**Background**

Makers of vacuum process tools feed oxygen, sometimes carrying ozone, into their chambers. The flow must follow a voltage set by the tool, whatever the supply pressure does. They need a pressure-based mass flow controller: one unit for the gas panel with its own valve, pressure sensor and electronics.

**Goals**

- Control 200 to 4000 sccm of oxygen; set point and reading both 0 to 5 V.
- Within 1% of full scale from 0 to 50 °C, after 30 minutes' warm-up.
- Settle within 3 s of a new set point.
- Shut when power fails, in any attitude.
- Zero and two alarm levels adjustable with the case closed; alarm levels readable with 2 mm meter probes.
- Valve and sensor each replaceable at a service centre without cutting welds.
- Factory cost under €900 at 1,000 a year.

**Constraints**

- Inlet 1.4 to 3 bar absolute; outlet at 2 kPa absolute or less.
- Leak to outside under 1e-9 scc/s of helium. Gas-wetted parts must withstand ozone and be cleaned for oxygen.
- Connections: 1/4 inch male face seals, 9/16-18 thread, sealing faces 124 ± 0.3 mm apart, axis 12.7 mm above the foot.
- Foot 76.2 x 38.1 mm, held from below by six M4 screws that enter 5 mm. Positions from the foot's centre, flow towards +x: (-24.6, -15), (-24.6, -9.5), (-15, -15), (21, 9.5), (15, 15), (33.7, 15).
- Neighbouring units stand at 42 mm pitch. Height at most 160 mm including the connector; mass at most 1.6 kg.
- Supply ±15 V, at most 200 mA. One 15-pin D plug on top, with 4-40 jack posts 33.3 mm apart.
- The maker has a sheet-metal shop, CNC machining, board assembly and a clean room. It buys castings, forgings, mouldings, extrusions, springs, ceramics, plating, brazing and beam welding from regular suppliers.

# The design

**1. A sonic nozzle does the metering**

Full scale, 4000 sccm of oxygen, is 9.5e-5 kg/s. The outlet is always near vacuum, so a nozzle there can choke, and flow then depends only on the pressure and temperature before it. A laminar restrictor's flow would follow the square of the pressure and drift by about 0.6% a kelvin, against 0.17% for the nozzle, which makes the 1% target much harder to hold.

The throat is 0.75 mm. Ideal choked flow at 103 kPa is 4750 sccm; a discharge coefficient of about 0.84 brings that to 4000. At 200 sccm the pressure is 103/20 = 5.2 kPa, so the nozzle stays choked up to 2.7 kPa at the outlet.
- A 0.5 mm throat would need 103 x (0.75/0.5)² = 232 kPa, above the lowest inlet pressure.
- A 1 mm throat would have only 2.9 kPa before it at 200 sccm, and would unchoke below the permitted 2 kPa.

**2. Valve, pressure tap and nozzle share one drilled block**

The valve comes first, then the tap, then the nozzle, so the cell reads nozzle pressure. Valve and sensor stand side by side on top of a 34 mm high 316L base, each held by four M4 screws from below. Putting either underneath would spoil the flat foot.

All passages are straight drillings; the longest is 6 mm in diameter and 50.4 mm deep. The block's thinnest wall between inlet and outlet gas is 1.45 mm, beside the seat's bore. Gas volume between seat and nozzle is about 4.5 cm³. It empties with a time constant of pV/(RT)/flow = 0.06 s, so it does not limit settling.

**3. Ozone and the helium limit rule out rubber**

Ozone attacks many rubbers, and helium permeates them faster than the brief allows. Each module therefore seals on a lapped, annealed nickel gasket 0.7 mm thick. Vee ridges bite 0.04 mm into each face. The valve flange and the sensor's foot then stop on the base, so screw torque sets no height. Four screws at 3.5 kN give 14 kN; the larger gasket needs an estimated 9 kN.

The fittings are beam welded. Wetted parts are 316L, 430, nickel and nickel alloy, with a PCTFE pad that closes on the seat.

**4. A solenoid lifts the pad against flat springs**

Full flow at the lowest inlet pressure needs an estimated 0.12 mm of lift; the stroke is 0.25 mm. A piezo stack straining 0.1% would be 120 mm long. On a 34 mm base that is 154 mm before any connector, and it needs a high-voltage drive.

- **Closing:** the flat spring is bent 0.25 mm at 8 N/mm, which gives 2 N. Gas at 3 bar on the 1.5 mm mean seat diameter pushes back 0.53 N.
- **Guiding:** a second, softer spring centres the armature's upper end, so nothing rubs in any attitude.
- **Pull:** with the coil hot and the supply 5% low, 3300 turns at 0.1 A act across about 1.0 mm of equivalent air gap on 59 mm² of pole, which gives 3.9 N.
- **Open stop:** the armature's collar meets the 316L sleeve with the pole faces still 0.55 mm apart, so it cannot stick to the core.
- **Housing:** it is screwed to the core and stands 0.3 mm clear of the flange, so the core screw does not pull on the sleeve.

There is no preload adjuster. Gauged heights set the preload, with an estimated worst spread of ±0.9 N, and a trimmer in the valve drive takes up the difference.

**5. The cell must not feel its own screws**

The diaphragm is alloy 625, 0.46 mm thick over a 24 mm span. As a clamped plate, pa⁴/(64D), it bows 0.018 mm at full flow and 0.053 mm at 3 bar absolute, into a 0.15 mm gap. A 0.25 mm sheet would bow over 0.2 mm and touch.

The cup stands on a stalk 8 mm in diameter and 2.5 mm long, which keeps screw strain in the foot away from the diaphragm. Behind the diaphragm is a vacuum with a getter, and an alumina disc carries a centre and a ring electrode. Each forms only about 6.7 pF, so the first circuit board is soldered to the cell's own pins, under an aluminium shield.

**6. Folded sheet closes the unit**

The cost and mass limits decide this. A milled steel housing with 2.5 mm walls would add about 250 g to the 0.76 mm cover and break the 1.6 kg limit. Folded 304 also needs no dedicated tool. The 1.21 mm chassis stands on two feet and is braced by a tab under the core screw. The main board stands upright on it, with the D plug at its top edge.

**7. Making at 1,000 a year**

- Base and valve flange: milled. The base is electropolished before anything is pressed or welded in.
- Fittings, nozzle, seat, plug, pad, armature, sleeve, core, valve housing, and the cell's body, ring and cover: turned. Spigots and skirts locate the weld joints.
- Gaskets, valve springs, baffle, shim, diaphragm and coil spacer: cut flat from sheet. Gaskets and guide spring are lapped to thickness.
- Electrode disc: pressed, fired, ground and metallised.
- Bobbin: moulded in PBT with draft, then wound. Shield: spun.
- Pins: cold headed. Glass beads and pump tube: cut from tube. Contact springs: coiled from wire. Boards: etched, placed and reflowed.
- Chassis: turret punched, since its threads need drawn collars. Cover: laser cut. Both are folded.
- Bought: screws, standoffs, D plug, jack posts, test jacks, getter, wave spring and caps.

**8. Assembly**

1. Press in the nozzle, weld on the fittings, then press in the seat; nozzle and seat go in chilled.
2. Screw the plug through the flat spring into the armature and tack it. Weld both springs in a centring jig, then the core. Press in and stake the pad.
3. Braze the pump tube and two pins into the reference cover, seal in the other two pins with glass, and weld on the getter and contact springs. Weld baffle, diaphragm and ring to the sensor body; stack shim, disc and wave spring; gauge the gap; weld on the cover. Pump, bake and pinch the tube shut.
4. Fit gaskets and modules, tighten crosswise to the metal stops, and leak-test.
5. Add spacer, coil, housing, sensor board and shield.
6. Fit chassis, core screw, main board and harnesses. Calibrate, then fit cover, jack posts and caps.

**9. Check against the brief**

| Target | Verdict |
|---|---|
| 200 to 4000 sccm from 1.4 bar | To be tested; nozzle needs 1.03 bar at full flow |
| Signals 0 to 5 V | To be tested |
| Inlet up to 3 bar | Diaphragm met by calculation: bows 0.053 mm in a 0.15 mm gap. Proof pressure to be tested |
| Outlet up to 2 kPa | Met by calculation: choked up to 2.7 kPa at 200 sccm |
| 1% over 0 to 50 °C | To be tested; estimated temperature residue 0.5% |
| Settling in 3 s | To be tested; estimated 0.7 to 2.7 s |
| Shut without power, any attitude | Met for force: worst preload 1.1 N, less 0.53 N gas and 0.12 N weight, leaves 0.45 N. Seat leak to be tested |
| Adjustment and probes | Met: four trimmer holes, three 2 mm jacks |
| Replaceable modules | Met for the modules: four screws each once cover and chassis are off; new gasket, recalibration. The seat stays pressed into the base; how to renew a worn one is to be worked out |
| Outside leak; oxygen cleanliness | To be tested |
| Ozone | Materials chosen for it; life to be tested |
| Connections | 124 mm and 12.7 mm nominal; ± 0.3 mm to be gauged after welding |
| Foot and M4 holes | Met: 76.2 x 38.1 mm; six holes threaded to 6 mm deep, for screws that enter 5 mm |
| 42 mm pitch; 160 mm height | Met: 38.1 mm; 145.2 mm over the plug |
| 1.6 kg | Met: 1.4 kg |
| ±15 V, 200 mA | Not shown yet: 2.5 W is 167 mA even from one rail, but at 0 °C the coil, about 92 Ω, could draw 163 mA by itself. The valve drive must limit it to 0.12 A, and the boards' draw must be added up |
| 15-pin D plug | Met: on top, with 4-40 jack posts 33.3 mm apart |
| €900 | Not costed; folded sheet, straight drillings and bought hardware serve it |

Trade-offs I accept:
- The nozzle lies behind a welded fitting and cannot be serviced.
- The linearity and valve-drive trimmers are under the cover.
Still open:
- The panel's M4 hole at (21, 9.5) leaves only 0.4 mm of wall to a sensor screw's head bore, and 0.15 mm at its countersunk mouth. The bore is 8.2 mm for a 7 mm head and must be made narrower before release.
- With the preload at its lowest, the seat has little force to spare. If it leaks there, the flat spring must be bent further and the coil's pull worked out afresh.

design.py (build123d, millimetres) builds the pieces and their assembly, and ends with product, the parts list, where each made piece names the folder of its shop programs. Its other words: bodies: what moves as one, the first standing still; joins: how the copies of a body hold; joints: a tree, each at 0 in the pose drawn; after: joints that move first; loose: taken away before the rest moves; flexible: thin and springy; stops: copies that meet at the end of a range; springs: their two ends; order: each copy with the way it comes from, and how far; show: about six seconds of the product at work; along: threaded on before the wire is fixed; in_place: wound, tied or threaded where it sits; yearly: how many are made in a year; spec: the ratings, loads, sizes and flows of such a product; harnesses: wires and cables with their ends, holds and runs, cut to length; fills: oil, gas, sand, potting or vacuum in a vessel, not drawn; tolerances: datums, sizes and fits that matter, by piece. Part 1 of 2:

FILE: design.py
"""Pressure-based mass flow controller for 4000 sccm of oxygen: solenoid valve, capacitance manometer, sonic nozzle."""
from math import cos, radians, sin, tan

from build123d import *


LENGTH, WIDTH, BASE_H, HEIGHT = 76.2, 38.1, 34, 140
GAS_Z, FACE_TO_FACE = 12.7, 124  # MFC foot
EDGE, POINT = 0.3, 140  # edge break; point of the carbide drills
CORE_DRILL = {2.5: 2.05, 3: 2.5, 4: 3.3}

# Base
VALVE_X, SENSOR_X = -18, 18
VALVE_SCREWS, SENSOR_SCREWS = (29.4, 26), (19, 19)
SCREW_HOLE, HEAD_BORE, VALVE_SINK, SENSOR_SINK = 4.5, 8.2, 4.5, 9
MOUNT_HOLES = [(-24.6, -15), (-24.6, -9.5), (-15, -15), (21, 9.5), (15, 15), (33.7, 15)]
MOUNT_MOUTH, M4_THREAD, M4_DEPTH = 4.5, 6, 8.2
# Vee ridges bite both faces of each annealed, lapped nickel gasket. That takes 9 kN at the valve and 3 at the sensor, of the 14 that
# four screws give; then the valve flange and the sensor's foot stop on the top of the base, so that torque sets no height.
SEAL_Z, GASKET_T, GASKET_SHEET, RIDGE_W, RIDGE_H, BITE = 31, 0.7, 0.76, 0.1, 0.3, 0.04
RIDGE_Z, COLLAR_H = SEAL_Z - GASKET_T + 2 * BITE, BASE_H - SEAL_Z
VALVE_RECESS, VALVE_RIDGE, SENSOR_RECESS, SENSOR_RIDGE, PLAY = 30, 24.4, 14, 8.4, 0.2
CHAMBER_D, CHAMBER_Z, DRAIN_X, PORT_D, PASSAGE_D = 18, 25, -11.3, 4, 6  # gas rises through the seat and leaves the chamber by the drain
REAM_D, REAM_DEPTH, PRESS_D, SOCKET_D, SOCKET_DEPTH = 6.5, 5.5, 6.53, 10, 2  # for seat, nozzle and fittings
INLET_DEPTH, OUTLET_DEPTH = LENGTH / 2 + VALVE_X + 1, LENGTH / 2 - DRAIN_X + 1
FOOT_SCREWS, M25_THREAD, M25_DEPTH = [(4.7, -14.1), (32.1, 13.3)], 4.5, 5.9

# Fitting: 1/4 male face seal, 9/16-18 UNF
FITTING_L, FITTING_BORE = (FACE_TO_FACE - LENGTH) / 2, 4.6
SPIGOT_L, FLARE_D, FLARE_L = 0.4, 9.2, 2.3  # a thin lip centres it and melts into the weld, which leaves no crevice
THREAD_D, THREAD_PITCH, RELIEF_W, NOSE_D = 14.29, 1.411, 3.15, 12.2
BEAD_D, BEAD_H, BEAD_R = 7.85, 0.4, 0.8
NECK_D, HEX_AF, HEX_H = 14, 15.875, 2.8
HEX_TOP, NOSE_Z = FITTING_L - 15.7, FITTING_L - 4.8  # thread, nose and bead lie under the cap
CAP_D, CAP_L, CAP_END, CAP_RIB = 16, 15.2, 1, (8.8, 4, 10.5)

# Nozzle and valve; valve heights count from the gasket
THROAT_D, THROAT_L, ENTRY_D, DIFFUSER_D, SHANK_L, LIP_H = 0.75, 1, 3, 3, 4.5, 1
SEAT_D, SEAT_BORE, SEAT_RIM, RIM_H, LAP = 8.5, 1.3, 1.7, 0.3, 0.05  # the rim is turned LAP high, and lapped parallel to the shoulder
STROKE, PRELOAD = 0.25, 0.25
PAD_D, PAD_TIGHT, PAD_H, PAD_POCKET, STAKE = 5, 0.06, 2, 1.7, 0.4
PLUG_D, PLUG_H, PILOT_D, STEM_L, STEM_RELIEF = 8, 4.2, 4, 6, (2.3, 1.1)
FOIL, SPRING_D, SLOT_W, SLOT_RADII, SLOT_SWEEP, ARM_ROOM = 0.3, 22.6, 0.8, (4.6, 9.8), 230, (20.6, 1.4)
GUIDE_T, GUIDE_D, GUIDE_SLOT_W, GUIDE_RADII, GUIDE_HUB, GUIDE_ROOM = 0.1, 10.9, 0.35, (2.25, 4.5), 4, STROKE + 0.1
CORE_D, SLEEVE_BORE, POLE_RELIEF = 12, 10.3, (5, 0.4)
ARMATURE_D, ARMATURE_L, STOP_D, STOP_ZS, ARMATURE_THREAD = 10, 19, 12, (0.4, 1.1), 7
HUB_Z = RIDGE_H + PRELOAD
STOP_Z = HUB_Z + FOIL + STOP_ZS[1] + STROKE
PAD_Z = HUB_Z - PLUG_H + PAD_POCKET - PAD_H
SEAT_H = SEAL_Z + PAD_Z - CHAMBER_Z
GUIDE_Z = HUB_Z + FOIL + ARMATURE_L + GUIDE_ROOM
POLE_Z = GUIDE_Z + GUIDE_T + GUIDE_ROOM
FLANGE_T, FLANGE_R, FLANGE_BORE, REGISTER_H, NOTCH_D = 7, 3, 12.2, 1.5, 5
HOUSING_D, HOUSING_BORE, HOUSING_H, HOUSING_TOP, LEAD_SLOT, LEAD_ANGLE = 30, 27, 40.2, 2, (5.6, 10), 35
HOUSING_Z, SPACER_Z = COLLAR_H + FLANGE_T + 0.3, COLLAR_H + FLANGE_T + REGISTER_H
CORE_L = HOUSING_Z + HOUSING_H - HOUSING_TOP - POLE_Z
BOBBIN_D, BOBBIN_H, BARREL_D, CHEEK, DRAFT, SPACER_D, SPACER_T = 26.4, 36, 14.6, 1.4, 0.6, 20, 1.2
COIL_D, TURNS, WIRE, COIL_AMPS = 25, 3300, 0.212, 0.12  # the leads are spliced and taped down on the winding
BOBBIN_Z = HOUSING_Z + HOUSING_H - HOUSING_TOP - BOBBIN_H

# Manometer; heights in the reference room count from the diaphragm
SENSOR_D, SENSOR_FOOT, STALK_D, STALK_H, SENSOR_H = 33, 8.5, 8, 2.5, 17
CELL_D, SPAN_D, DIAPHRAGM_T, SKIRT_BORE, SKIRT_H = 30, 24, 0.46, 29, 1
LEDGE, BAFFLE_D, TAB_W = 1, 20, 2
SHELF_H, GAP = 1.7, 0.15
DISC_D, DISC_H, ELECTRODE_H, SPOT_D, RING_D = 27, 3, 0.15, 12, (14.4, 18.7)
WAVE_GAP, WAVE_H, LID_SPIGOT, ROOM_D, ROOM_H, LID_H = 0.6, 0.8, 2, 22, 9, 14
DISC_Z = SHELF_H + FOIL
LID_Z = DISC_Z + DISC_H + WAVE_GAP
PIN_R, PIN_D, PIN_L, PIN_COLLAR, PIN_TAIL, GLASS_D, GLASS_H, SEAM = 7.8, 1, 11, (1.9, 0.5), 2.5, 3.2, 4.5, 0.05
TUBE_D, TUBE_WALL, PINCH_ZS, PINCH_W, PUMP_TAIL = 3, 0.6, (8, 11, 13, 16), 4.8, 11
GETTER_D, GETTER_H, GETTER_AT = 4, 2, (-5, 3)
CONTACT_D, CONTACT_WIRE, CONTACT_FREE, CONTACT_POCKET, VIA_D = 1.6, 0.2, 5, (2.4, 0.5), 0.8
CONTACT_Z = DISC_Z + DISC_H - CONTACT_POCKET[1]
CONTACT_L = ROOM_H - PIN_COLLAR[1] - CONTACT_Z
BOARD_T, BRIDGE_D, BRIDGE_Z, TUBE_HOLE, BRIDGE_PLUG = 1.6, 28, 17, 5.6, (-6.5, 3.5)
SHIELD_BORE, SHIELD_T, SHIELD_Z, SHIELD_H, SHIELD_R, SHIELD_SCREW_Z, SHIELD_PORT, M25_HOLE = 30.5, 0.61, 8, 16, 2, 11.5, 9, 2.9

# Case; heights count from the top of the base
CASE_H, COVER_T, CHASSIS_T = HEIGHT - BASE_H, 0.76, 1.21
END_GAP, END_SHORT, END_R, CORNER_RELIEF = 1, 1.6, 2, 2.2
JACK_Y, JACK_ZS, JACK_HOLE, CASE_SCREW_Z, M3_HOLE = -8.5, (98.6, 78.8, 62.2), 5.1, 6.2, 3.4
CHASSIS_X, CHASSIS_H = LENGTH / 2 - COVER_T - PLAY, 105
BRACE_W, BRACE_HOLE, BRACE_GAP, BRACE_Z = 18, 5, 3, SEAL_Z + HOUSING_Z + HOUSING_H - BASE_H
FOOT_W, FOOT_RELIEF, NUT_COLLAR, STANDOFF_D, STANDOFF_L = 5.4, (1.6, 3.2), 0.9, 4.2, 14
OUTLET_FLANGE_Y = FOOT_SCREWS[1][1] + FOOT_W / 2
STANDOFFS = [(x, z) for x in (-28, 28) for z in (57.5, 86)]

# Main board, with a DA-15 plug to IEC 60807-3 and its 4-40 jack posts
DSUB_X, DSUB_POSTS, DSUB_FLANGE, DSUB_SHELL, DSUB_PITCH, DSUB_ROWS = -14.5, 33.3, (39.2, 12.5, 0.4), (26.2, 9.3), 2.77, (12.74, 9.9)
POST_D, POST_PITCH, POST_L, POST_HOLE = 2.84, 0.635, 5, 3.2
BOARD_W, BOARD_BOTTOM, BOARD_TOP = 70.6, 53.5, CASE_H - COVER_T - DSUB_FLANGE[2]
BOARD_Y, BOARD_Z = STANDOFF_L - WIDTH / 2, (BOARD_BOTTOM + BOARD_TOP) / 2
DSUB_Y = BOARD_Y + BOARD_T + DSUB_FLANGE[1] / 2
JACK_X, JACK_LEGS = -35.6, (2.4, 2.4 + 7.62)
TRIMMER_XS, TRIMMER_Y, TRIMMER_HOLE = [9.5 + 7.2 * i for i in range(4)], BOARD_Y + BOARD_T + 2, 4

STAND, HANG = (Align.CENTER, Align.CENTER, Align.MIN), (Align.CENTER, Align.CENTER, Align.MAX)
CUT = Mode.SUBTRACT


def polar(r, angle):
    return r * cos(radians(angle)), r * sin(radians(angle))


SIGNAL_PINS, EARTH_PINS, TUBE_AT = [(0, 0), (0, PIN_R)], [polar(PIN_R, 210), polar(PIN_R, 330)], (0, -PIN_R)
LID_HOLES = (SIGNAL_PINS, GLASS_D), (EARTH_PINS, PIN_D + SEAM), ([TUBE_AT], TUBE_D + 2 * SEAM)
SHIELD_HOLES = (BRIDGE_PLUG, SHIELD_PORT), (TUBE_AT, TUBE_HOLE)
DSUB_PINS = [((i - (n - 1) / 2) * DSUB_PITCH, row) for n, row in zip((8, 7), DSUB_ROWS) for i in range(n)]
DSUB_LOCKS = [(side * DSUB_POSTS / 2, sum(DSUB_ROWS) / 2) for side in (-1, 1)]


def corners(pattern, x=0):
    return [(x + i * pattern[0] / 2, j * pattern[1] / 2) for i, j in ((-1, -1), (1, -1), (1, 1), (-1, 1))]


def boss(d, z0, z1, mode=Mode.ADD):
    with Locations((0, 0, z0)):
        Cylinder(d / 2, z1 - z0, align=STAND, mode=mode)


def bore(d, z0, z1):
    boss(d, z0, z1, CUT)


def cone(d0, d1, z0, z1, mode=Mode.ADD):
    with Locations((0, 0, z0)):
        Cone(d0 / 2, d1 / 2, z1 - z0, align=STAND, mode=mode)


def tip(d):
    return d / 2 / tan(radians(POINT / 2))


def drill(d, depth):
    bore(d, -depth, 0)
    cone(0, d, -depth - tip(d), -depth, CUT)


def tap(d, thread, depth):
    drill(CORE_DRILL[d], depth)
    bore(d, -thread, 0)


def rim(d, *heights):
    """The circular edges of that diameter at those heights."""
    return [e for e in edges().filter_by(GeomType.CIRCLE)
            if abs(e.radius - d / 2) < 0.001 and any(abs(e.arc_center.Z - z) < 0.001 for z in heights)]


def knife_ridge(d):
    cone(d + RIDGE_W, d + RIDGE_W + 2 * RIDGE_H, 0, RIDGE_H)
    cone(d - RIDGE_W, d - RIDGE_W - 2 * RIDGE_H, 0, RIDGE_H, CUT)


def ring(outer, inner, height):
    with BuildPart() as p:
        boss(outer, 0, height)
        if inner:
            bore(inner, 0, height)
    return p.part


def spider(d, hole, radii, slot_w, thickness):
    """A disc whose hub hangs on three spiral arms."""
    inner, outer = radii
    spiral = [polar(inner + (outer - inner) * share, SLOT_SWEEP * share) for share in (0, 0.25, 0.5, 1)]
    with BuildLine() as slot:
        start = ThreePointArc(*spiral[:3])
        TangentArc(*spiral[2:], tangent=start % 1)
    with BuildPart() as p:
        with BuildSketch():
            Circle(d / 2)
            Circle(hole / 2, mode=CUT)
            with PolarLocations(0, 3):
                SlotArc(slot.wire(), slot_w, mode=CUT)
        extrude(amount=thickness)
    return p.part


def d_shape(width, height):
    with BuildSketch() as s:
        Trapezoid(width + 1, height, 80)
        fillet(vertices(), 2.5)
    return s.sketch


# Gas path

def make_base():
    floor = RIDGE_Z - RIDGE_H
    inlet, outlet = (Location((side * LENGTH / 2, 0, GAS_Z), (0, side * 90, 0)) for side in (-1, 1))
    with BuildPart() as p:
        Box(LENGTH, WIDTH, BASE_H, align=STAND)
        chamfer(edges().filter_by(Axis.Z, reverse=True), EDGE)
        for x, recess, ridge, screws, sink in ((VALVE_X, VALVE_RECESS, VALVE_RIDGE, VALVE_SCREWS, VALVE_SINK),
                                               (SENSOR_X, SENSOR_RECESS, SENSOR_RIDGE, SENSOR_SCREWS, SENSOR_SINK)):
            with Locations((x, 0)):
                bore(recess, floor, BASE_H)
                foot = ridge + RIDGE_W + 2 * RIDGE_H
                cone(recess, foot + 2 * (BASE_H - floor), floor + (recess - foot) / 2, BASE_H, CUT)
            with Locations(Location((x, 0, RIDGE_Z), (180, 0, 0))):
                knife_ridge(ridge)
            with Locations(corners(screws, x)):
                bore(SCREW_HOLE, 0, BASE_H)
                bore(HEAD_BORE, 0, sink)
        with Locations((VALVE_X, 0, CHAMBER_Z)):
            bore(CHAMBER_D, 0, BASE_H - CHAMBER_Z)
            bore(REAM_D, -REAM_DEPTH, 0)
            drill(PASSAGE_D, REAM_DEPTH + 1)
        with Locations([(x, 0, BASE_H) for x in (VALVE_X, DRAIN_X, SENSOR_X)]):
            drill(PORT_D, BASE_H - GAS_Z)
        with Locations(inlet):
            drill(FITTING_BORE, INLET_DEPTH)
            bore(SOCKET_D, -SOCKET_DEPTH, 0)
        with Locations(outlet):
            drill(PASSAGE_D, OUTLET_DEPTH)
            bore(REAM_D, -SOCKET_DEPTH - REAM_DEPTH, 0)
            bore(SOCKET_D, -SOCKET_DEPTH, 0)
        with Locations([Location((x, y, 0), (180, 0, 0)) for x, y in MOUNT_HOLES]):
            tap(4, M4_THREAD, M4_DEPTH)
            cone(0, MOUNT_MOUTH, -MOUNT_MOUTH / 2, 0, CUT)
        with Locations([(x, y, BASE_H) for x, y in FOOT_SCREWS]):
            tap(2.5, M25_THREAD, M25_DEPTH)
    return p.part


def make_fitting():
    neck, face, middle = HEX_TOP - HEX_H, FITTING_L - BEAD_H, HEX_TOP - HEX_H / 2
    crest = HEX_AF - EDGE + HEX_H / tan(radians(30))
    with BuildPart() as p:
        cone(HEX_AF - EDGE, crest, neck, middle)
        cone(crest, HEX_AF - EDGE, middle, HEX_TOP)
        with BuildSketch():
            RegularPolygon(HEX_AF / 2, 6, major_radius=False)
        extrude(amount=FITTING_L, mode=Mode.INTERSECT)
        boss(SOCKET_D - SEAM, -SPIGOT_L, 0)
        boss(NECK_D, 0, neck)
        boss(NOSE_D, HEX_TOP, face)
        boss(THREAD_D, HEX_TOP + RELIEF_W, NOSE_Z)
        with Locations((0, 0, FITTING_L - BEAD_R)):
            Torus(BEAD_D / 2, BEAD_R)
        bore(FITTING_BORE, -SPIGOT_L, FITTING_L)
        cone(FLARE_D, FITTING_BORE, -SPIGOT_L, FLARE_L - SPIGOT_L, CUT)
        chamfer(rim(THREAD_D, NOSE_Z), 0.8)
        chamfer(rim(NOSE_D, face), EDGE)
    return p.part


def make_nozzle():
    """Chokes: 4000 sccm of oxygen at 103 kPa before it."""
    throat_end = -SHANK_L + (ENTRY_D - THROAT_D) / 2 + THROAT_L
    with BuildPart() as p:
        boss(PRESS_D, -SHANK_L, 0)
        boss(SEAT_D, 0, LIP_H)
        chamfer(rim(PRESS_D, -SHANK_L), EDGE)
        cone(ENTRY_D, 0, -SHANK_L, ENTRY_D / 2 - SHANK_L, CUT)
        bore(THROAT_D, -SHANK_L, 0)
        with Locations((0, 0, LIP_H)):
            drill(DIFFUSER_D, LIP_H - throat_end - tip(DIFFUSER_D - THROAT_D))
    return p.part


def make_seat(height=SEAT_H):
    with BuildPart() as p:
        boss(PRESS_D, -SHANK_L, 0)
        boss(SEAT_D, 0, LIP_H)
        cone(SEAT_RIM + 2 * (SEAT_H - RIM_H - LIP_H), SEAT_RIM, LIP_H, SEAT_H - RIM_H)
        boss(SEAT_RIM, LIP_H, height)
        bore(SEAT_BORE, -SHANK_L, height)
        chamfer(rim(PRESS_D, -SHANK_L), EDGE)
    return p.part


def make_valve_gasket():
    return ring(VALVE_RECESS - PLAY, VALVE_RIDGE - 2.6, GASKET_T)


def make_sensor_gasket():
    return ring(SENSOR_RECESS - PLAY, SENSOR_RIDGE - 2.6, GASKET_T)


# Valve

def make_pad():
    d, proud = PAD_D + PAD_TIGHT, PAD_H - PAD_POCKET
    with BuildPart() as p:
        boss(d, proud, PAD_H)
        chamfer(rim(d, PAD_H), EDGE)
        chamfer(rim(d, proud), STAKE + PAD_TIGHT / 2)
        boss(PAD_D - 2 * STAKE, 0, proud)
    return p.part


def make_plug(staked=True):
    """The rim of its pocket is staked over the pad's shoulder."""
    pilot = FOIL - SEAM
    with BuildPart() as p:
        boss(PLUG_D, -PLUG_H, 0)
        boss(PILOT_D, 0, pilot)
        boss(STEM_RELIEF[0], pilot, STEM_L)
        boss(3, pilot + STEM_RELIEF[1], STEM_L)
        bore(PAD_D, -PLUG_H, PAD_POCKET - PLUG_H)
        chamfer(rim(3, STEM_L) + rim(PLUG_D, -PLUG_H), EDGE)
        if staked:
            boss(PAD_D, -PLUG_H, STAKE - PLUG_H)
            cone(PAD_D - 2 * STAKE, PAD_D, -PLUG_H, STAKE - PLUG_H, CUT)
    return p.part


def make_flat_spring():
    """8 N/mm, drawn free; the plug's shoulder lifts the hub by PRELOAD."""
    return spider(SPRING_D, PILOT_D + PLAY, SLOT_RADII, SLOT_W, FOIL)


def make_guide_spring():
    """Centres the armature's upper end; 1.3 N/mm, and flat when the valve is shut."""
    return spider(GUIDE_D, CORE_DRILL[3], GUIDE_RADII, GUIDE_SLOT_W, GUIDE_T)


def make_armature():
    """Its collar stops on the non-magnetic sleeve, short of the core; the through hole vents the thread."""
    with BuildPart() as p:
        boss(PLUG_D, 0, STOP_ZS[0])
        boss(STOP_D, *STOP_ZS)
        boss(ARMATURE_D, STOP_ZS[1], ARMATURE_L)
        boss(GUIDE_HUB, ARMATURE_L, ARMATURE_L + GUIDE_ROOM)
        bore(CORE_DRILL[3], 0, ARMATURE_L + GUIDE_ROOM)
        bore(3, 0, ARMATURE_THREAD)
        chamfer(rim(ARMATURE_D, ARMATURE_L), EDGE)
    return p.part


def make_sleeve():
    with BuildPart() as p:
        knife_ridge(VALVE_RIDGE)
        boss(VALVE_RECESS - PLAY, RIDGE_H, COLLAR_H)
        boss(CORE_D, COLLAR_H, POLE_Z)
        bore(SPRING_D + PLAY, 0, RIDGE_H + FOIL)
        bore(ARM_ROOM[0], 0, ARM_ROOM[1])
        bore(STOP_D + 4 * PLAY, 0, STOP_Z)
        bore(SLEEVE_BORE, 0, POLE_Z)
        bore(GUIDE_D + PLAY, GUIDE_Z, POLE_Z)
        chamfer(rim(VALVE_RECESS - PLAY, RIDGE_H), EDGE)
    return p.part


def make_core():
    """The lip round its pole centres it in the sleeve and melts into the weld.
    The relief over the armature's hub lets the pull rise more slowly with the lift than the springs' force does."""
    with BuildPart() as p:
        boss(CORE_D, 0, CORE_L)
        boss(GUIDE_D + PLAY - SEAM, SEAM - GUIDE_ROOM, 0)
        bore(SLEEVE_BORE, -GUIDE_ROOM, 0)
        bore(POLE_RELIEF[0], 0, POLE_RELIEF[1])
        chamfer(rim(CORE_D, CORE_L), EDGE)
        with Locations((0, 0, CORE_L)):
            tap(4, M4_THREAD, M4_DEPTH)
    return p.part


def make_valve_flange():
    """Draws the sleeve into its gasket until it lies on the base itself, steadies the housing, and returns the flux to the armature."""
    with BuildPart() as p:
        with BuildSketch():
            RectangleRounded(VALVE_SCREWS[0] + 2 * FLANGE_R, VALVE_SCREWS[1] + 2 * FLANGE_R, FLANGE_R)
            with Locations((-VALVE_SCREWS[0] / 2 - FLANGE_R, JACK_Y)):  # clears the cover screw
                Circle(NOTCH_D / 2, mode=CUT)
        extrude(amount=FLANGE_T)
        boss(HOUSING_BORE - 2 * SEAM, FLANGE_T, FLANGE_T + REGISTER_H)
        bore(FLANGE_BORE, 0, FLANGE_T + REGISTER_H)
        chamfer(rim(FLANGE_BORE, 0), EDGE)
        with Locations(corners(VALVE_SCREWS)):
            bore(4, 0, FLANGE_T)
    return p.part


def make_coil_spacer():
    return ring(SPACER_D, FLANGE_BORE, SPACER_T)


def make_bobbin():
    slope = tan(radians(DRAFT))
    r, barrel, cheek = (CORE_D + PLAY) / 2, BARREL_D / 2, BOBBIN_D / 2
    outer, inner = (cheek - r) * 2 * slope, (cheek - barrel) * 2 * slope
    half = [(r, 0), (cheek, outer), (cheek, CHEEK - inner), (barrel, CHEEK)]
    with BuildPart() as p:
        with BuildSketch(Plane.XZ):
            Polygon(*half, *[(x, BOBBIN_H - z) for x, z in reversed(half)], align=None)
        revolve()
        cone(2 * r, 2 * (r + BOBBIN_H * slope), 0, BOBBIN_H, CUT)
    return p.part


def make_coil():
    return ring(COIL_D, BARREL_D, BOBBIN_H - 2 * CHEEK)


def make_valve_housing():
    """Is screwed against the core's end and stands clear of the flange's face, so that the screw doesn't pull on the sleeve."""
    with BuildPart() as p:
        boss(HOUSING_D, 0, HOUSING_H)
        bore(HOUSING_BORE, 0, HOUSING_H - HOUSING_TOP)
        bore(SCREW_HOLE, 0, HOUSING_H)
        chamfer(rim(HOUSING_D, HOUSING_H), 1)
        with BuildSketch(Plane.YZ):
            SlotOverall(2 * LEAD_SLOT[1], LEAD_SLOT[0], rotation=90)
        extrude(amount=HOUSING_D, mode=CUT)
    return p.part


# Manometer

def make_sensor_body():
    """The screws pull on its foot; the stalk keeps their strain from the cup, whose skirt centres diaphragm and reference ring."""
    with BuildPart() as p:
        knife_ridge(SENSOR_RIDGE)
        boss(SENSOR_RECESS - PLAY, RIDGE_H, COLLAR_H)
        boss(SENSOR_D, COLLAR_H, SENSOR_FOOT)
        boss(STALK_D, SENSOR_FOOT, SENSOR_FOOT + STALK_H)
        boss(CELL_D, SENSOR_FOOT + STALK_H, SENSOR_H + SKIRT_H)
        bore(SKIRT_BORE, SENSOR_H, SENSOR_H + SKIRT_H)
        bore(SPAN_D, SENSOR_H - LEDGE, SENSOR_H)
        bore(SPAN_D - 2 * LEDGE, SENSOR_H - 2 * LEDGE, SENSOR_H)
        bore(PORT_D, 0, SENSOR_H)
        chamfer(rim(SENSOR_RECESS - PLAY, RIDGE_H) + rim(SENSOR_D, COLLAR_H, SENSOR_FOOT), EDGE)
        with Locations(corners(SENSOR_SCREWS)):
            bore(4, COLLAR_H, SENSOR_FOOT)
    return p.part


def make_baffle():
    with BuildPart() as p:
        with BuildSketch():
            Circle(BAFFLE_D / 2)
            for angle in (0, 90):
                Rectangle(SPAN_D - 3 * PLAY, TAB_W, rotation=angle)
        extrude(amount=FOIL)
    return p.part


def make_diaphragm():
    return ring(SKIRT_BORE - PLAY, 0, DIAPHRAGM_T)


def make_reference_ring():
    """Holds the diaphragm at the same span as the body does, and carries shim and electrode disc on its shelf."""
    with BuildPart() as p:
        boss(SKIRT_BORE - SEAM, 0, SHELF_H)
        boss(CELL_D, SKIRT_H - DIAPHRAGM_T + SEAM, LID_Z + LID_SPIGOT)
        bore(SPAN_D, 0, SHELF_H)
        bore(DISC_D + 2 * SEAM, SHELF_H, LID_Z + LID_SPIGOT)
    return p.part


def make_shim():
    return ring(DISC_D - 2 * PLAY, SPAN_D, FOIL)


def make_electrode_disc():
    """A centre and a ring electrode of equal area, plated through to a pocket and a ring groove, which meet their springs at any angle."""
    face, (width, depth) = GAP - DISC_Z, CONTACT_POCKET
    with BuildPart() as p:
        boss(RING_D[1], face, 0)
        bore(RING_D[0], face, 0)
        boss(SPOT_D, face, 0)
        boss(ROOM_D, face + ELECTRODE_H, 0)
        boss(DISC_D, 0, DISC_H)
        chamfer(rim(DISC_D, 0, DISC_H), EDGE)
        with Locations((0, 0, DISC_H - depth)):
            bore(width, 0, depth)
            add(ring(2 * PIN_R + width, 2 * PIN_R - width, depth), mode=CUT)
        with Locations(SIGNAL_PINS):
            bore(VIA_D, face, DISC_H)
    return p.part


def make_contact_spring():
    return ring(CONTACT_D, CONTACT_D - 2 * CONTACT_WIRE, CONTACT_L)


def make_reference_cover():
    """Its spigot enters the ring before any spring touches."""
    with BuildPart() as p:
        boss(DISC_D + SEAM, LID_Z, LID_H)
        boss(CELL_D, LID_Z + LID_SPIGOT, LID_H)
        bore(ROOM_D, LID_Z, ROOM_H)
        chamfer(rim(CELL_D, LID_H) + rim(DISC_D + SEAM, LID_Z), EDGE)
        for places, d in LID_HOLES:
            with Locations(places):
                bore(d, ROOM_H, LID_H)
        with Locations([Location((side * CELL_D / 2, 0, SHIELD_SCREW_Z), (0, side * 90, 0)) for side in (-1, 1)]):
            tap(2.5, M25_THREAD, M25_DEPTH)
    return p.part


def make_lead_pin():
    """The contact spring goes over its tail and bears on its collar."""
    with BuildPart() as p:
        boss(PIN_D, -PIN_TAIL, PIN_L)
        boss(PIN_COLLAR[0], -PIN_COLLAR[1], 0)
    return p.part


def make_glass_bead():
    return ring(GLASS_D - SEAM, PIN_D + SEAM, GLASS_H)


def make_pinch_tube():
    """The pump couples to its round tail; ultrasonic jaws pinch and weld it shut below that, with the pump running."""
    root, low, high, tail = PINCH_ZS
    with BuildPart() as p:
        for d, width, height, mode in ((TUBE_D, PINCH_W, 2 * TUBE_WALL, Mode.ADD), (TUBE_D - 2 * TUBE_WALL, PINCH_W - 2 * TUBE_WALL, 0.1, CUT)):
            boss(d, 0, root, mode)
            boss(d, tail, tail + PUMP_TAIL, mode)
            for round_z, flat_z in ((root, low), (tail, high)):
                with BuildSketch(Plane.XY.offset(round_z)):
                    Circle(d / 2)
                with BuildSketch(Plane.XY.offset(flat_z)):
                    Ellipse(width / 2, height / 2)
                loft(mode=mode)
        with BuildSketch(Plane.XY.offset(low)):
            Ellipse(PINCH_W / 2, TUBE_WALL)
        extrude(amount=high - low)
    return p.part


def make_sensor_board():
    with BuildPart() as p:
        boss(BRIDGE_D, 0, BOARD_T)
        with Locations(TUBE_AT):
            bore(TUBE_HOLE, 0, BOARD_T)
        with Locations(SIGNAL_PINS + EARTH_PINS):
            bore(PIN_D + PLAY, 0, BOARD_T)
    return p.part


def make_shield():
    with BuildPart() as p:
        boss(SHIELD_BORE + 2 * SHIELD_T, 0, SHIELD_H + SHIELD_T)
        bore(SHIELD_BORE, 0, SHIELD_H)
        fillet(rim(SHIELD_BORE, SHIELD_H), SHIELD_R)
        fillet(rim(SHIELD_BORE + 2 * SHIELD_T, SHIELD_H + SHIELD_T), SHIELD_R + SHIELD_T)
        for place, d in SHIELD_HOLES:
            with Locations(place):
                bore(d, SHIELD_H, SHIELD_H + SHIELD_T)
        with Locations(Location((0, 0, SHIELD_SCREW_Z - SHIELD_Z), (0, 90, 0))):
            bore(M25_HOLE, -CELL_D, CELL_D)
    return p.part


# Case and main board

def channel(half, depth, t):
    """Section of a U of sheet, bent at one thickness, with its back on y = 0 and open to +y."""
    with BuildSketch() as s:
        for inset, mode in ((0, Mode.ADD), (t, CUT)):
            with Locations((0, depth)):
                RectangleRounded(2 * (half - inset), 2 * (depth - inset), 2 * t - inset, mode=mode)
        Rectangle(2 * half, depth, align=(Align.CENTER, Align.MIN), mode=Mode.INTERSECT)
    return s.sketch


def lip(width, reach, t):
    """A bend of one thickness and the flat beyond it, from a wall whose outside is y = 0, lying on z = 0."""
    with BuildPart() as p:
        with BuildSketch(Plane.YZ):
            with Locations((2 * t, 2 * t)):
                Circle(2 * t)
                Circle(t, mode=CUT)
            Rectangle(2 * t, 2 * t, align=Align.MIN, mode=Mode.INTERSECT)
            with Locations((2 * t, 0)):
                Rectangle(reach - 2 * t, t, align=Align.MIN)
        extrude(amount=width / 2, both=True)
    return p.part


def make_chassis():
    """Stands on two feet, and is braced by a tab under the core screw."""
    t, back = CHASSIS_T, -WIDTH / 2
    (x0, y0), (x1, y1) = FOOT_SCREWS
    with BuildPart() as p:
        extrude(Pos(0, back) * channel(CHASSIS_X, OUTLET_FLANGE_Y - back, t), CHASSIS_H)
        for y, z, width in ((BRACE_W / 2, 0, WIDTH), (-BRACE_W / 2, BRACE_Z - t, WIDTH), (-BRACE_W / 2 - BRACE_GAP, BRACE_Z - 2 * t, BRACE_GAP)):
            with Locations((-CHASSIS_X, y, z)):
                Box(t, width, CHASSIS_H, align=Align.MIN, mode=CUT)
        add(Location((-CHASSIS_X, 0, BRACE_Z + t), (180, 0, -90)) * lip(BRACE_W, CHASSIS_X + VALVE_X + BRACE_W / 2, t))
        with Locations((VALVE_X, 0, BRACE_Z)):
            bore(BRACE_HOLE, 0, t)
        for root, reach in ((Location((x0, back, 0)), y0 - back), (Location((CHASSIS_X, y1, 0), (0, 0, 90)), CHASSIS_X - x1)):
            foot = lip(FOOT_W, reach, t)
            with Locations(root):
                Box(FOOT_W + 2 * FOOT_RELIEF[0], 2 * t, FOOT_RELIEF[1], align=STAND, mode=CUT)
                with Locations((0, t / 2, 2 * t)):
                    Box(FOOT_W, t, FOOT_RELIEF[1], align=STAND)
                add(foot)
        with Locations(FOOT_SCREWS):
            boss(FOOT_W, 0, t)
            bore(M25_HOLE, 0, t)
        with Locations([Location((side * CHASSIS_X, JACK_Y, CASE_SCREW_Z), (0, -side * 90, 0)) for side in (-1, 1)]):
            boss(3 + t, t, t + NUT_COLLAR)  # drawn collars, tapped M3
            bore(3, 0, t + NUT_COLLAR)
        with Locations([Location((x, back, z), (-90, 0, 0)) for x, z in STANDOFFS]):
            bore(STANDOFF_D, 0, t)
    return p.part


def top_openings():
    with BuildSketch() as s:
        shell = d_shape(DSUB_SHELL[0] + 1, DSUB_SHELL[1] + 1)
        with Locations((DSUB_X, DSUB_Y)):
            add(shell, rotation=180)
            with GridLocations(DSUB_POSTS, 0, 2, 1):
                Circle(POST_HOLE / 2)
        with Locations([(x, TRIMMER_Y) for x in TRIMMER_XS]):
            Circle(TRIMMER_HOLE / 2)
    return s.sketch


def make_cover():
    t = COVER_T
    with BuildPart() as p:
        extrude(Location((0, WIDTH / 2, END_GAP), (0, 0, 180)) * channel(LENGTH / 2, WIDTH - END_SHORT, t), CASE_H - END_GAP)
        fillet(edges().filter_by(Axis.X).group_by(Axis.Y)[0].group_by(Axis.Z)[0], END_R)
        with Locations((0, (WIDTH - t) / 2)):
            Box(LENGTH - 2 * CORNER_RELIEF, t, END_GAP, align=STAND)
        with Locations((0, WIDTH / 2, CASE_H)):
            Box(LENGTH - 4 * t, 2 * t, 2 * t, align=HANG, mode=CUT)
        add(Location((0, WIDTH / 2, CASE_H), (180, 0, 0)) * lip(LENGTH - 2 * (t + PLAY), WIDTH, t))
        with Locations([(side * LENGTH / 2, WIDTH / 2, CASE_H) for side in (-1, 1)]):
            Box(2 * CORNER_RELIEF, 2 * CORNER_RELIEF, 2 * CORNER_RELIEF, mode=CUT)
        extrude(Pos(Z=CASE_H) * top_openings(), t, dir=(0, 0, -1), mode=CUT)
        with Locations(Location((0, JACK_Y, CASE_SCREW_Z), (0, 90, 0))):
            bore(M3_HOLE, -LENGTH, LENGTH)
        with Locations([Location((-LENGTH / 2, JACK_Y, z), (0, 90, 0)) for z in JACK_ZS]):
            bore(JACK_HOLE, 0, t)
    return p.part


def make_main_board():
    holes = ((3.2, STANDOFFS + [(DSUB_X + x, BOARD_TOP - down) for x, down in DSUB_LOCKS]),
             (1, [(DSUB_X + x, BOARD_TOP - down) for x, down in DSUB_PINS]),
             (1.3, [(JACK_X + leg, z) for leg in JACK_LEGS for z in JACK_ZS]))
    with BuildPart() as p:
        Box(BOARD_W, BOARD_TOP - BOARD_BOTTOM, BOARD_T, align=STAND)
        for d, places in holes:
            with Locations([(x, BOARD_Z - z) for x, z in places]):
                bore(d, 0, BOARD_T)
    return p.part


# Bought parts

def hexagon(across, z0, z1, mode=Mode.ADD):
    extrude(Face(Wire.make_polygon([(*polar(across / 2 / cos(radians(30)), a), z0) for a in range(0, 360, 60)])), z1 - z0, mode=mode)


def make_socket_screw(length):
    with BuildPart() as p:
        boss(7, 0, 4)
        boss(4, -length, 0)
        chamfer(rim(7, 4) + rim(4, -length), 0.4)
        hexagon(3, 1.8, 4, CUT)
    return p.part


def make_pan_screw(d, length):
    head, height = {2.5: (5, 2.1), 3: (5.6, 2.4)}[d]
    with BuildPart() as p:
        boss(head, 0, height)
        boss(d, -length, 0)
        fillet(rim(head, height), height / 2)
        chamfer(rim(d, -length), EDGE)
        with Locations((0, 0, height)):
            for angle in (0, 90):
                Box(d, 0.7, 1.4, rotation=(0, 0, angle), align=HANG, mode=CUT)
    return p.part


def make_jack_post():
    with BuildPart() as p:
        hexagon(4.75, 0, POST_L)
        boss(POST_D, -POST_L, 0)
        bore(POST_D, 1, POST_L)
    return p.part


def make_d_connector():
    """The origin is the back of its flange; the board lies on its -y side."""
    width, height, flange = DSUB_FLANGE
    with BuildPart() as p:
        Box(width, height, flange, align=STAND)
        Box(width, height, DSUB_ROWS[0] + 1.8, align=HANG)
        for wall, mode in ((0, Mode.ADD), (1, CUT)):
            extrude(Location((0, 0, flange), (0, 0, 180)) * d_shape(DSUB_SHELL[0] - wall, DSUB_SHELL[1] - wall), 6, dir=(0, 0, 1), mode=mode)
        with Locations([(x, row - sum(DSUB_ROWS) / 2) for x, row in DSUB_PINS]):
            boss(1, flange, 5.5)
        with GridLocations(DSUB_POSTS, 0, 2, 1):
            bore(POST_D, -POST_L, flange)
        for d, places in ((0.7, DSUB_PINS), (3, DSUB_LOCKS)):
            with Locations([Location((x, -height / 2, -down), (90, 0, 0)) for x, down in places]):
                boss(d, 0, 3)
    return p.part


def make_test_jack():
    """The origin is its mouth; the board lies on its +y side."""
    stand = BOARD_Y - JACK_Y
    with BuildPart() as p:
        boss(4.2, -11.5, 0)
        with Locations((0, stand / 2, -1)):
            Box(4.2, stand, 10.5, align=HANG)
        boss(2.8, 0, EDGE)
        bore(2, -9, EDGE)
        with Locations([Location((0, stand, -leg), (-90, 0, 0)) for leg in JACK_LEGS]):
            boss(1, 0, BOARD_T - 0.1)
    return p.part


def make_cap():
    with BuildPart() as p:
        boss(CAP_D, CAP_END - CAP_L, CAP_END)
        fillet(rim(CAP_D, CAP_END), 1.5)
        with Locations((CAP_RIB[0] / 2, 0, CAP_END - CAP_L)):
            Box(*CAP_RIB, align=STAND)
        bore(THREAD_D, CAP_END - CAP_L, 0)
    return p.part

POSE = Location((0, 0, WIDTH / 2), (-90, 0, 0))
INLET, OUTLET = (POSE * Location((side * LENGTH / 2, 0, GAS_Z), (0, side * 90, -90)) for side in (-1, 1))
VALVE, SENSOR, CASE = POSE * Pos(VALVE_X, 0, SEAL_Z), POSE * Pos(SENSOR_X, 0, SEAL_Z), POSE * Pos(Z=BASE_H)
CELL_ANGLE = -45  # the shield's screws face clear of the valve and the chassis
CELL = SENSOR * Location((0, 0, SENSOR_H + DIAPHRAGM_T), (0, 0, CELL_ANGLE))
LEADS = VALVE * Location((0, 0, HOUSING_Z), (0, 0, LEAD_ANGLE))

if __name__ == "__main__":
    fitting, cap, pin, bead, contact = make_fitting(), make_cap(), make_lead_pin(), make_glass_bead(), make_contact_spring()
    valve_screw, sensor_screw, jack, post = make_socket_screw(35), make_socket_screw(30), make_test_jack(), make_jack_post()
    cover_screw, board_screw, small_screw = make_pan_screw(3, 4), make_pan_screw(3, 6), make_pan_screw(2.5, 4)
    standoff = ring(STANDOFF_D, 3, STANDOFF_L)
    assembly = Compound(children=[
        POSE * make_base(),  # Base-1
        *[end * fitting for end in (INLET, OUTLET)],  # Fitting
        *[end * Location((0, 0, FITTING_L), (0, 0, turn)) * cap for end, turn in ((INLET, 15), (OUTLET, -90))],  # Cap
        OUTLET * Pos(Z=-SOCKET_DEPTH) * make_nozzle(),  # Nozzle-1
        POSE * Pos(VALVE_X, 0, CHAMBER_Z) * make_seat(),  # Seat-1
        VALVE * Pos(Z=BITE - GASKET_T) * make_valve_gasket(),  # Valve gasket-1
        VALVE * Pos(Z=PAD_Z) * make_pad(),  # Pad-1
        VALVE * Pos(Z=HUB_Z) * make_plug(),  # Plug-1
        VALVE * Pos(Z=RIDGE_H) * make_flat_spring(),  # Flat spring-1
        VALVE * Pos(Z=HUB_Z + FOIL) * make_armature(),  # Armature-1
        VALVE * Pos(Z=GUIDE_Z) * make_guide_spring(),  # Guide spring-1
        VALVE * make_sleeve(),  # Sleeve-1
        VALVE * Pos(Z=POLE_Z) * make_core(),  # Core-1
        VALVE * Pos(Z=COLLAR_H) * make_valve_flange(),  # Valve flange-1
        VALVE * Pos(Z=SPACER_Z) * make_coil_spacer(),  # Coil spacer-1
        VALVE * Pos(Z=BOBBIN_Z) * make_bobbin(),  # Bobbin-1
        VALVE * Pos(Z=BOBBIN_Z + CHEEK) * make_coil(),  # Coil-1
        LEADS * make_valve_housing(),  # Valve housing-1
        VALVE * Pos(Z=HOUSING_Z + HOUSING_H + CHASSIS_T) * make_socket_screw(8),  # Core screw-1
        *[POSE * Location((x, y, VALVE_SINK), (180, 0, 30)) * valve_screw for x, y in corners(VALVE_SCREWS, VALVE_X)],  # Valve screw
        SENSOR * Pos(Z=BITE - GASKET_T) * make_sensor_gasket(),  # Sensor gasket-1
        SENSOR * make_sensor_body(),  # Sensor body-1
        SENSOR * Pos(Z=SENSOR_H - LEDGE) * make_baffle(),  # Baffle-1
        SENSOR * Pos(Z=SENSOR_H) * make_diaphragm(),  # Diaphragm-1
        CELL * make_reference_ring(),  # Reference ring-1
        CELL * Pos(Z=SHELF_H) * make_shim(),  # Shim-1
        CELL * Pos(Z=DISC_Z) * make_electrode_disc(),  # Electrode disc-1
        CELL * Pos(Z=DISC_Z + DISC_H) * ring(DISC_D - 0.5, ROOM_D, WAVE_H),  # Wave spring-1
        CELL * make_reference_cover(),  # Reference cover-1
        *[CELL * Pos(x, y, CONTACT_Z) * contact for x, y in SIGNAL_PINS],  # Contact spring
        *[CELL * Pos(x, y, ROOM_H) * bead for x, y in SIGNAL_PINS],  # Glass bead
        *[CELL * Pos(x, y, ROOM_H) * pin for x, y in SIGNAL_PINS + EARTH_PINS],  # Lead pin
        CELL * Pos(*TUBE_AT, ROOM_H) * make_pinch_tube(),  # Pinch tube-1
        CELL * Pos(*GETTER_AT, ROOM_H - GETTER_H) * ring(GETTER_D, 0, GETTER_H),  # Getter-1
        *[POSE * Location((x, y, SENSOR_SINK), (180, 0, 10)) * sensor_screw for x, y in corners(SENSOR_SCREWS, SENSOR_X)],  # Sensor screw
        CELL * Pos(Z=BRIDGE_Z) * make_sensor_board(),  # Sensor board-1
        CELL * Pos(Z=SHIELD_Z) * make_shield(),  # Shield-1
        *[CELL * Location((side * (SHIELD_BORE / 2 + SHIELD_T), 0, SHIELD_SCREW_Z), (0, side * 90, 0)) * small_screw for side in (-1, 1)],  # Shield screw
        CASE * make_chassis(),  # Chassis-1
        *[CASE * Pos(x, y, CHASSIS_T) * small_screw for x, y in FOOT_SCREWS],  # Chassis screw
        *[CASE * Location((x, -WIDTH / 2, z), (-90, 0, 0)) * standoff for x, z in STANDOFFS],  # Standoff
        CASE * Location((0, BOARD_Y, BOARD_Z), (-90, 0, 0)) * make_main_board(),  # Main board-1
        CASE * Pos(DSUB_X, DSUB_Y, BOARD_TOP) * make_d_connector(),  # D connector-1
        *[CASE * Location((JACK_X, JACK_Y, z), (0, -90, 0)) * jack for z in JACK_ZS],  # Test jack
        *[CASE * Location((x, BOARD_Y + BOARD_T, z), (-90, 0, 0)) * board_screw for x, z in STANDOFFS],  # Board screw
        CASE * make_cover(),  # Cover-1
        *[CASE * Location((side * LENGTH / 2, JACK_Y, CASE_SCREW_Z), (0, side * 90, 0)) * cover_screw for side in (-1, 1)],  # Cover screw
        *[CASE * Pos(DSUB_X + x, DSUB_Y, CASE_H) * post for x, _ in DSUB_LOCKS],  # Jack post
    ])


def at(place, x=0, y=0, z=0):
    return [round(v, 3) for v in (place * Pos(x, y, z)).position]


def copies(name, count):
    return [f"{name}-{i + 1}" for i in range(count)]


def put(names, way, travel):
    return {"put": [names] if isinstance(names, str) else names, "from": way, "travel": travel}


def gauged(datums, *faces, place=0.02):
    """Faces whose height from the first datum is held to plus or minus place; each is given by a point (x, z) on it."""
    return {"datums": [at(Pos(), x, 0, z) for x, z in datums], "features": [{"at": at(Pos(), x, 0, z), "place": place} for x, z in faces]}


TOP, FOOT, UPSTREAM, DOWNSTREAM, CHASSIS_SIDE, COVER_SIDE = [0, 1, 0], [0, -1, 0], [-1, 0, 0], [1, 0, 0], [0, 0, 1], [0, 0, -1]
FACING = Rot(*POSE.orientation)
STAINLESS, ALLOY = "stainless steel", "nickel alloy 625"  # the flat and guide springs are of strip rolled to spring temper
MADE = {
    ("stainless steel 316L", STAINLESS): ["Base", "Fitting", "Nozzle", "Seat", "Plug", "Sleeve"],
    ("stainless steel 430", STAINLESS): ["Armature", "Core", "Valve flange"],
    ("stainless steel 304", STAINLESS): ["Chassis", "Cover", "Contact spring"],
    (ALLOY, STAINLESS): ["Flat spring", "Guide spring", "Sensor body", "Baffle", "Diaphragm", "Reference ring", "Shim", "Reference cover"],
    ("nickel alloy 200", "nickel"): ["Valve gasket", "Sensor gasket"],
    ("nickel alloy Kovar", "nickel"): ["Lead pin"],
    ("free-cutting steel 11SMnPb30", "nickel"): ["Valve housing"],
    ("PCTFE", "white plastic"): ["Pad"],
    ("silicone", "grey rubber"): ["Coil spacer"],
    ("PBT-GF30", "black plastic"): ["Bobbin"],
    ("copper winding", "copper"): ["Coil"],
    ("copper OFHC", "copper"): ["Pinch tube"],
    ("ceramic Al2O3", "white ceramic"): ["Electrode disc"],
    ("borosilicate glass 3.3", "clear"): ["Glass bead"],
    ("aluminium 1050-H14", "aluminium"): ["Shield"],
    ("FR4", "green plastic"): ["Sensor board", "Main board"],
}
MORE = {
    "Flat spring": {"flexible": True},
    "Guide spring": {"flexible": True},
    "Pinch tube": {"set": True},
    "Fitting": {"threads": [{"male": True, "d": THREAD_D, "pitch": THREAD_PITCH, "from": [0, 0, NOSE_Z], "to": [0, 0, HEX_TOP + RELIEF_W]}]},
    "Plug": {"set": True, "threads": [{"male": True, "d": 3, "pitch": 0.5, "from": [0, 0, STEM_L], "to": [0, 0, FOIL + STEM_RELIEF[1]]}]},
    "Armature": {"threads": [{"male": False, "d": 3, "pitch": 0.5, "from": [0, 0, 0], "to": [0, 0, ARMATURE_THREAD]}]},
}

product = {
    "name": "Pressure-based mass flow controller, 4000 sccm",
    "yearly": 1000,
    "pieces": {
        **{name: {"folder": name.lower().replace(" ", "_"), "material": material, "finish": finish, **MORE.get(name, {})}
           for (material, finish), names in MADE.items() for name in names},
        # Valve and sensor screws are A4-80, tightened to 3.5 kN each
        "Valve screw": {"bought": "ISO4762 M4x35", "finish": STAINLESS},
        "Sensor screw": {"bought": "ISO4762 M4x30", "finish": STAINLESS},
        "Cover screw": {"bought": "ISO7045 M3x4", "finish": STAINLESS},
        "Board screw": {"bought": "ISO7045 M3x6", "finish": STAINLESS},
        "Chassis screw": {"bought": "ISO7045 M2.5x4", "finish": STAINLESS},
        "Shield screw": {"bought": "ISO7045 M2.5x4", "finish": STAINLESS},
        "Core screw": {"bought": "ISO4762 M4x8", "finish": STAINLESS},
        "Standoff": {"bought": "STANDOFF M3x14", "finish": STAINLESS},
        "Wave spring": {"bought": "wave spring washer 26.5 x 22, free height 0.8", "material": ALLOY, "finish": STAINLESS, "flexible": True, "grams": 0.3},
        "Getter": {"bought": "getter pill 4 x 2 in a nickel cup", "material": "nickel alloy 200", "finish": "nickel", "grams": 0.2},
        "Cap": {"bought": "push-on protective cap for a 9/16 thread", "material": "LDPE", "finish": "#d0202a plastic", "grams": 0.8},
        "Test jack": {"bought": "horizontal test jack 2 mm, board mounting", "material": "PA6", "finish": "black plastic", "grams": 0.5},
        "D connector": {"bought": "D-sub 15 right-angle plug", "finish": "nickel", "grams": 12,
                        "threads": [{"male": False, "d": POST_D, "pitch": POST_PITCH, "from": [x, 0, DSUB_FLANGE[2]], "to": [x, 0, -POST_L]} for x, _ in DSUB_LOCKS]},
        "Jack post": {"bought": "D-sub jack post 4-40", "finish": "nickel", "grams": 0.8,
                      "threads": [{"male": True, "d": POST_D, "pitch": POST_PITCH, "from": [0, 0, 0], "to": [0, 0, -POST_L]}]},
    },
    # These heights set the gaskets' bite, and the valve's preload, stroke and air gap
    "tolerances": {
        "Base": gauged([(0, BASE_H), (VALVE_X + REAM_D / 2, CHAMBER_Z - 1), (SENSOR_X + SENSOR_RECESS / 2, SEAL_Z)],
                       (VALVE_X + VALVE_RIDGE / 2, RIDGE_Z), (SENSOR_X + SENSOR_RIDGE / 2, RIDGE_Z), (VALVE_X - SEAT_D / 2, CHAMBER_Z)),
        "Sleeve": gauged([(VALVE_RIDGE / 2, COLLAR_H), (SLEEVE_BORE / 2, POLE_Z / 2)], (VALVE_RIDGE / 2, 0), (SPRING_D / 2 - EDGE, RIDGE_H + FOIL),
                         (STOP_D / 2, STOP_Z), (GUIDE_D / 2, GUIDE_Z), (CORE_D / 2 - PLAY, POLE_Z)),
        "Sensor body": gauged([(SENSOR_D / 2 - 1, COLLAR_H), ((SENSOR_RECESS - PLAY) / 2, COLLAR_H / 2)], (SENSOR_RIDGE / 2, 0)),
        "Valve gasket": gauged([(VALVE_RIDGE / 2, 0)], (VALVE_RIDGE / 2, GASKET_T), place=0.005),
        "Sensor gasket": gauged([(SENSOR_RIDGE / 2, 0)], (SENSOR_RIDGE / 2, GASKET_T), place=0.005),
        "Seat": gauged([(SEAT_D / 2 - EDGE, 0), (PRESS_D / 2, -SHANK_L / 2)], ((SEAT_BORE + SEAT_RIM) / 4, SEAT_H), place=0.01),
        "Pad": gauged([(0, PAD_H), ((PAD_D + PAD_TIGHT) / 2, PAD_H / 2)], (0, 0)),
        "Plug": gauged([(PLUG_D / 2 - EDGE, 0), (PAD_D / 2, PAD_POCKET / 2 - PLUG_H)], (0, PAD_POCKET - PLUG_H)),
        "Armature": gauged([(PLUG_D / 2 - EDGE, 0), (ARMATURE_D / 2, ARMATURE_L / 2)],
                           (STOP_D / 2 - EDGE, STOP_ZS[1]), (ARMATURE_D / 2 - 1, ARMATURE_L), (GUIDE_HUB / 2 - EDGE, ARMATURE_L + GUIDE_ROOM)),
    },
    "bodies": {"frame": ["Base-1"], "armature": ["Armature-1", "Plug-1", "Pad-1"], "inlet cap": ["Cap-1"], "outlet cap": ["Cap-2"]},
    "joins": [
        # Beam welds, flush and without filler, go through the whole wall of the gas path; one of them fuses body, diaphragm and ring in to the span
        ["Fitting-1", "Base-1", "weld"], ["Fitting-2", "Base-1", "weld"], ["Core-1", "Sleeve-1", "weld"],
        ["Diaphragm-1", "Sensor body-1", "weld"], ["Reference ring-1", "Diaphragm-1", "weld"], ["Reference ring-1", "Sensor body-1", "weld"],
        ["Reference cover-1", "Reference ring-1", "weld"],
        # Laser spots, not seams
        ["Flat spring-1", "Sleeve-1", "weld"], ["Guide spring-1", "Sleeve-1", "weld"], ["Guide spring-1", "Armature-1", "weld"],
        ["Baffle-1", "Sensor body-1", "weld"], ["Getter-1", "Reference cover-1", "weld"],
        *[[f"Contact spring-{i}", f"Lead pin-{i}", "weld"] for i in (1, 2)],
        ["Plug-1", "Armature-1", "weld"],  # down the vent hole, to lock the thread
        # Nozzle and seat go in chilled in liquid nitrogen, 0.02 smaller, so that they don't gall
        ["Nozzle-1", "Base-1", "press"], ["Seat-1", "Base-1", "press"], ["Pad-1", "Plug-1", "press"], ["Plug-1", "Pad-1", "stake"],
        *[[name, "Chassis-1", "press"] for name in copies("Standoff", 4)],
        *[[name, "Reference cover-1", "braze"] for name in ("Pinch tube-1", "Lead pin-3", "Lead pin-4")],
        *[[f"Glass bead-{i}", other, "glue"] for i in (1, 2) for other in ("Reference cover-1", f"Lead pin-{i}")],
        ["Coil-1", "Bobbin-1", "glue"],
        *[["Sensor board-1", name, "solder"] for name in copies("Lead pin", 4)],
        *[[name, "Main board-1", "solder"] for name in ["D connector-1", *copies("Test jack", 3)]],
    ],
    "joints": [
        # The armature hangs between the flat spring and the guide spring, and slides on nothing
        {"name": "valve", "type": "slide", "on": "frame", "moves": "armature", "at": at(VALVE, z=ARMATURE_L / 2), "axis": TOP, "range": [0, STROKE]},
        *[{"name": name, "type": "slide", "on": "frame", "moves": name, "at": at(end, z=NOSE_Z - 4), "axis": way, "range": [0, 25], "loose": True}
          for name, end, way in (("inlet cap", INLET, UPSTREAM), ("outlet cap", OUTLET, DOWNSTREAM))],
    ],
    "stops": [{"joint": "valve", "at": 0, "between": ["Pad-1", "Seat-1"]}, {"joint": "valve", "at": STROKE, "between": ["Armature-1", "Sleeve-1"]}],
    "springs": [{"copy": "Flat spring-1", "from": ["frame", at(VALVE, SPRING_D / 2 - 0.5, 0, RIDGE_H + FOIL)], "to": ["armature", at(VALVE, PLUG_D / 2 - 1, 0, HUB_Z)]},
                {"copy": "Guide spring-1", "from": ["frame", at(VALVE, GUIDE_D / 2 - 0.1, 0, GUIDE_Z)], "to": ["armature", at(VALVE, GUIDE_HUB / 2 - 0.4, 0, GUIDE_Z)]}],
    "fills": [{"in": "Reference cover-1", "of": "vacuum", "litres": 0.001}],
    "harnesses": [
        {"name": "Valve leads", "after": "@coil",
         "ends": {"coil": {"on": "Coil-1", "by": "lead", "at": at(LEADS, COIL_D / 2, 0, 6), "out": at(FACING, *polar(1, LEAD_ANGLE)), "row": TOP, "pitch": 1.2},
                  "main": {"board": "Main board-1", "ref": "J3", "after": "Board screw-1"}},
         "holds": {"tape": {"by": "tape", "on": "Valve housing-1", "at": at(LEADS, HOUSING_D / 2 + 1, 0, 28), "along": TOP}},
         "runs": [["coil", 27, "tape", 35, at(CASE, -2, 13, 52), "main"]],
         "wires": [["VCC", "main.1", "coil.1", "AWG26 red PTFE", COIL_AMPS], ["COIL", "main.2", "coil.2", "AWG26 black PTFE", COIL_AMPS]]},
        {"name": "Sensor leads", "after": "Board screw-1",
         "ends": {"bridge": {"board": "Sensor board-1", "ref": "J1"}, "main": {"board": "Main board-1", "ref": "J2"}},
         "runs": [["bridge", 32, at(CASE, 14, 12, 51), "main"]],
         "wires": [[net, f"main.{i + 1}", f"bridge.{i + 1}", f"AWG28 {colour} PTFE", 0.01]
                   for i, (net, colour) in enumerate((("EXC", "red"), ("GND", "black"), ("SIG_P", "white"), ("SIG_N", "blue"), ("NTC", "yellow")))]},
    ],
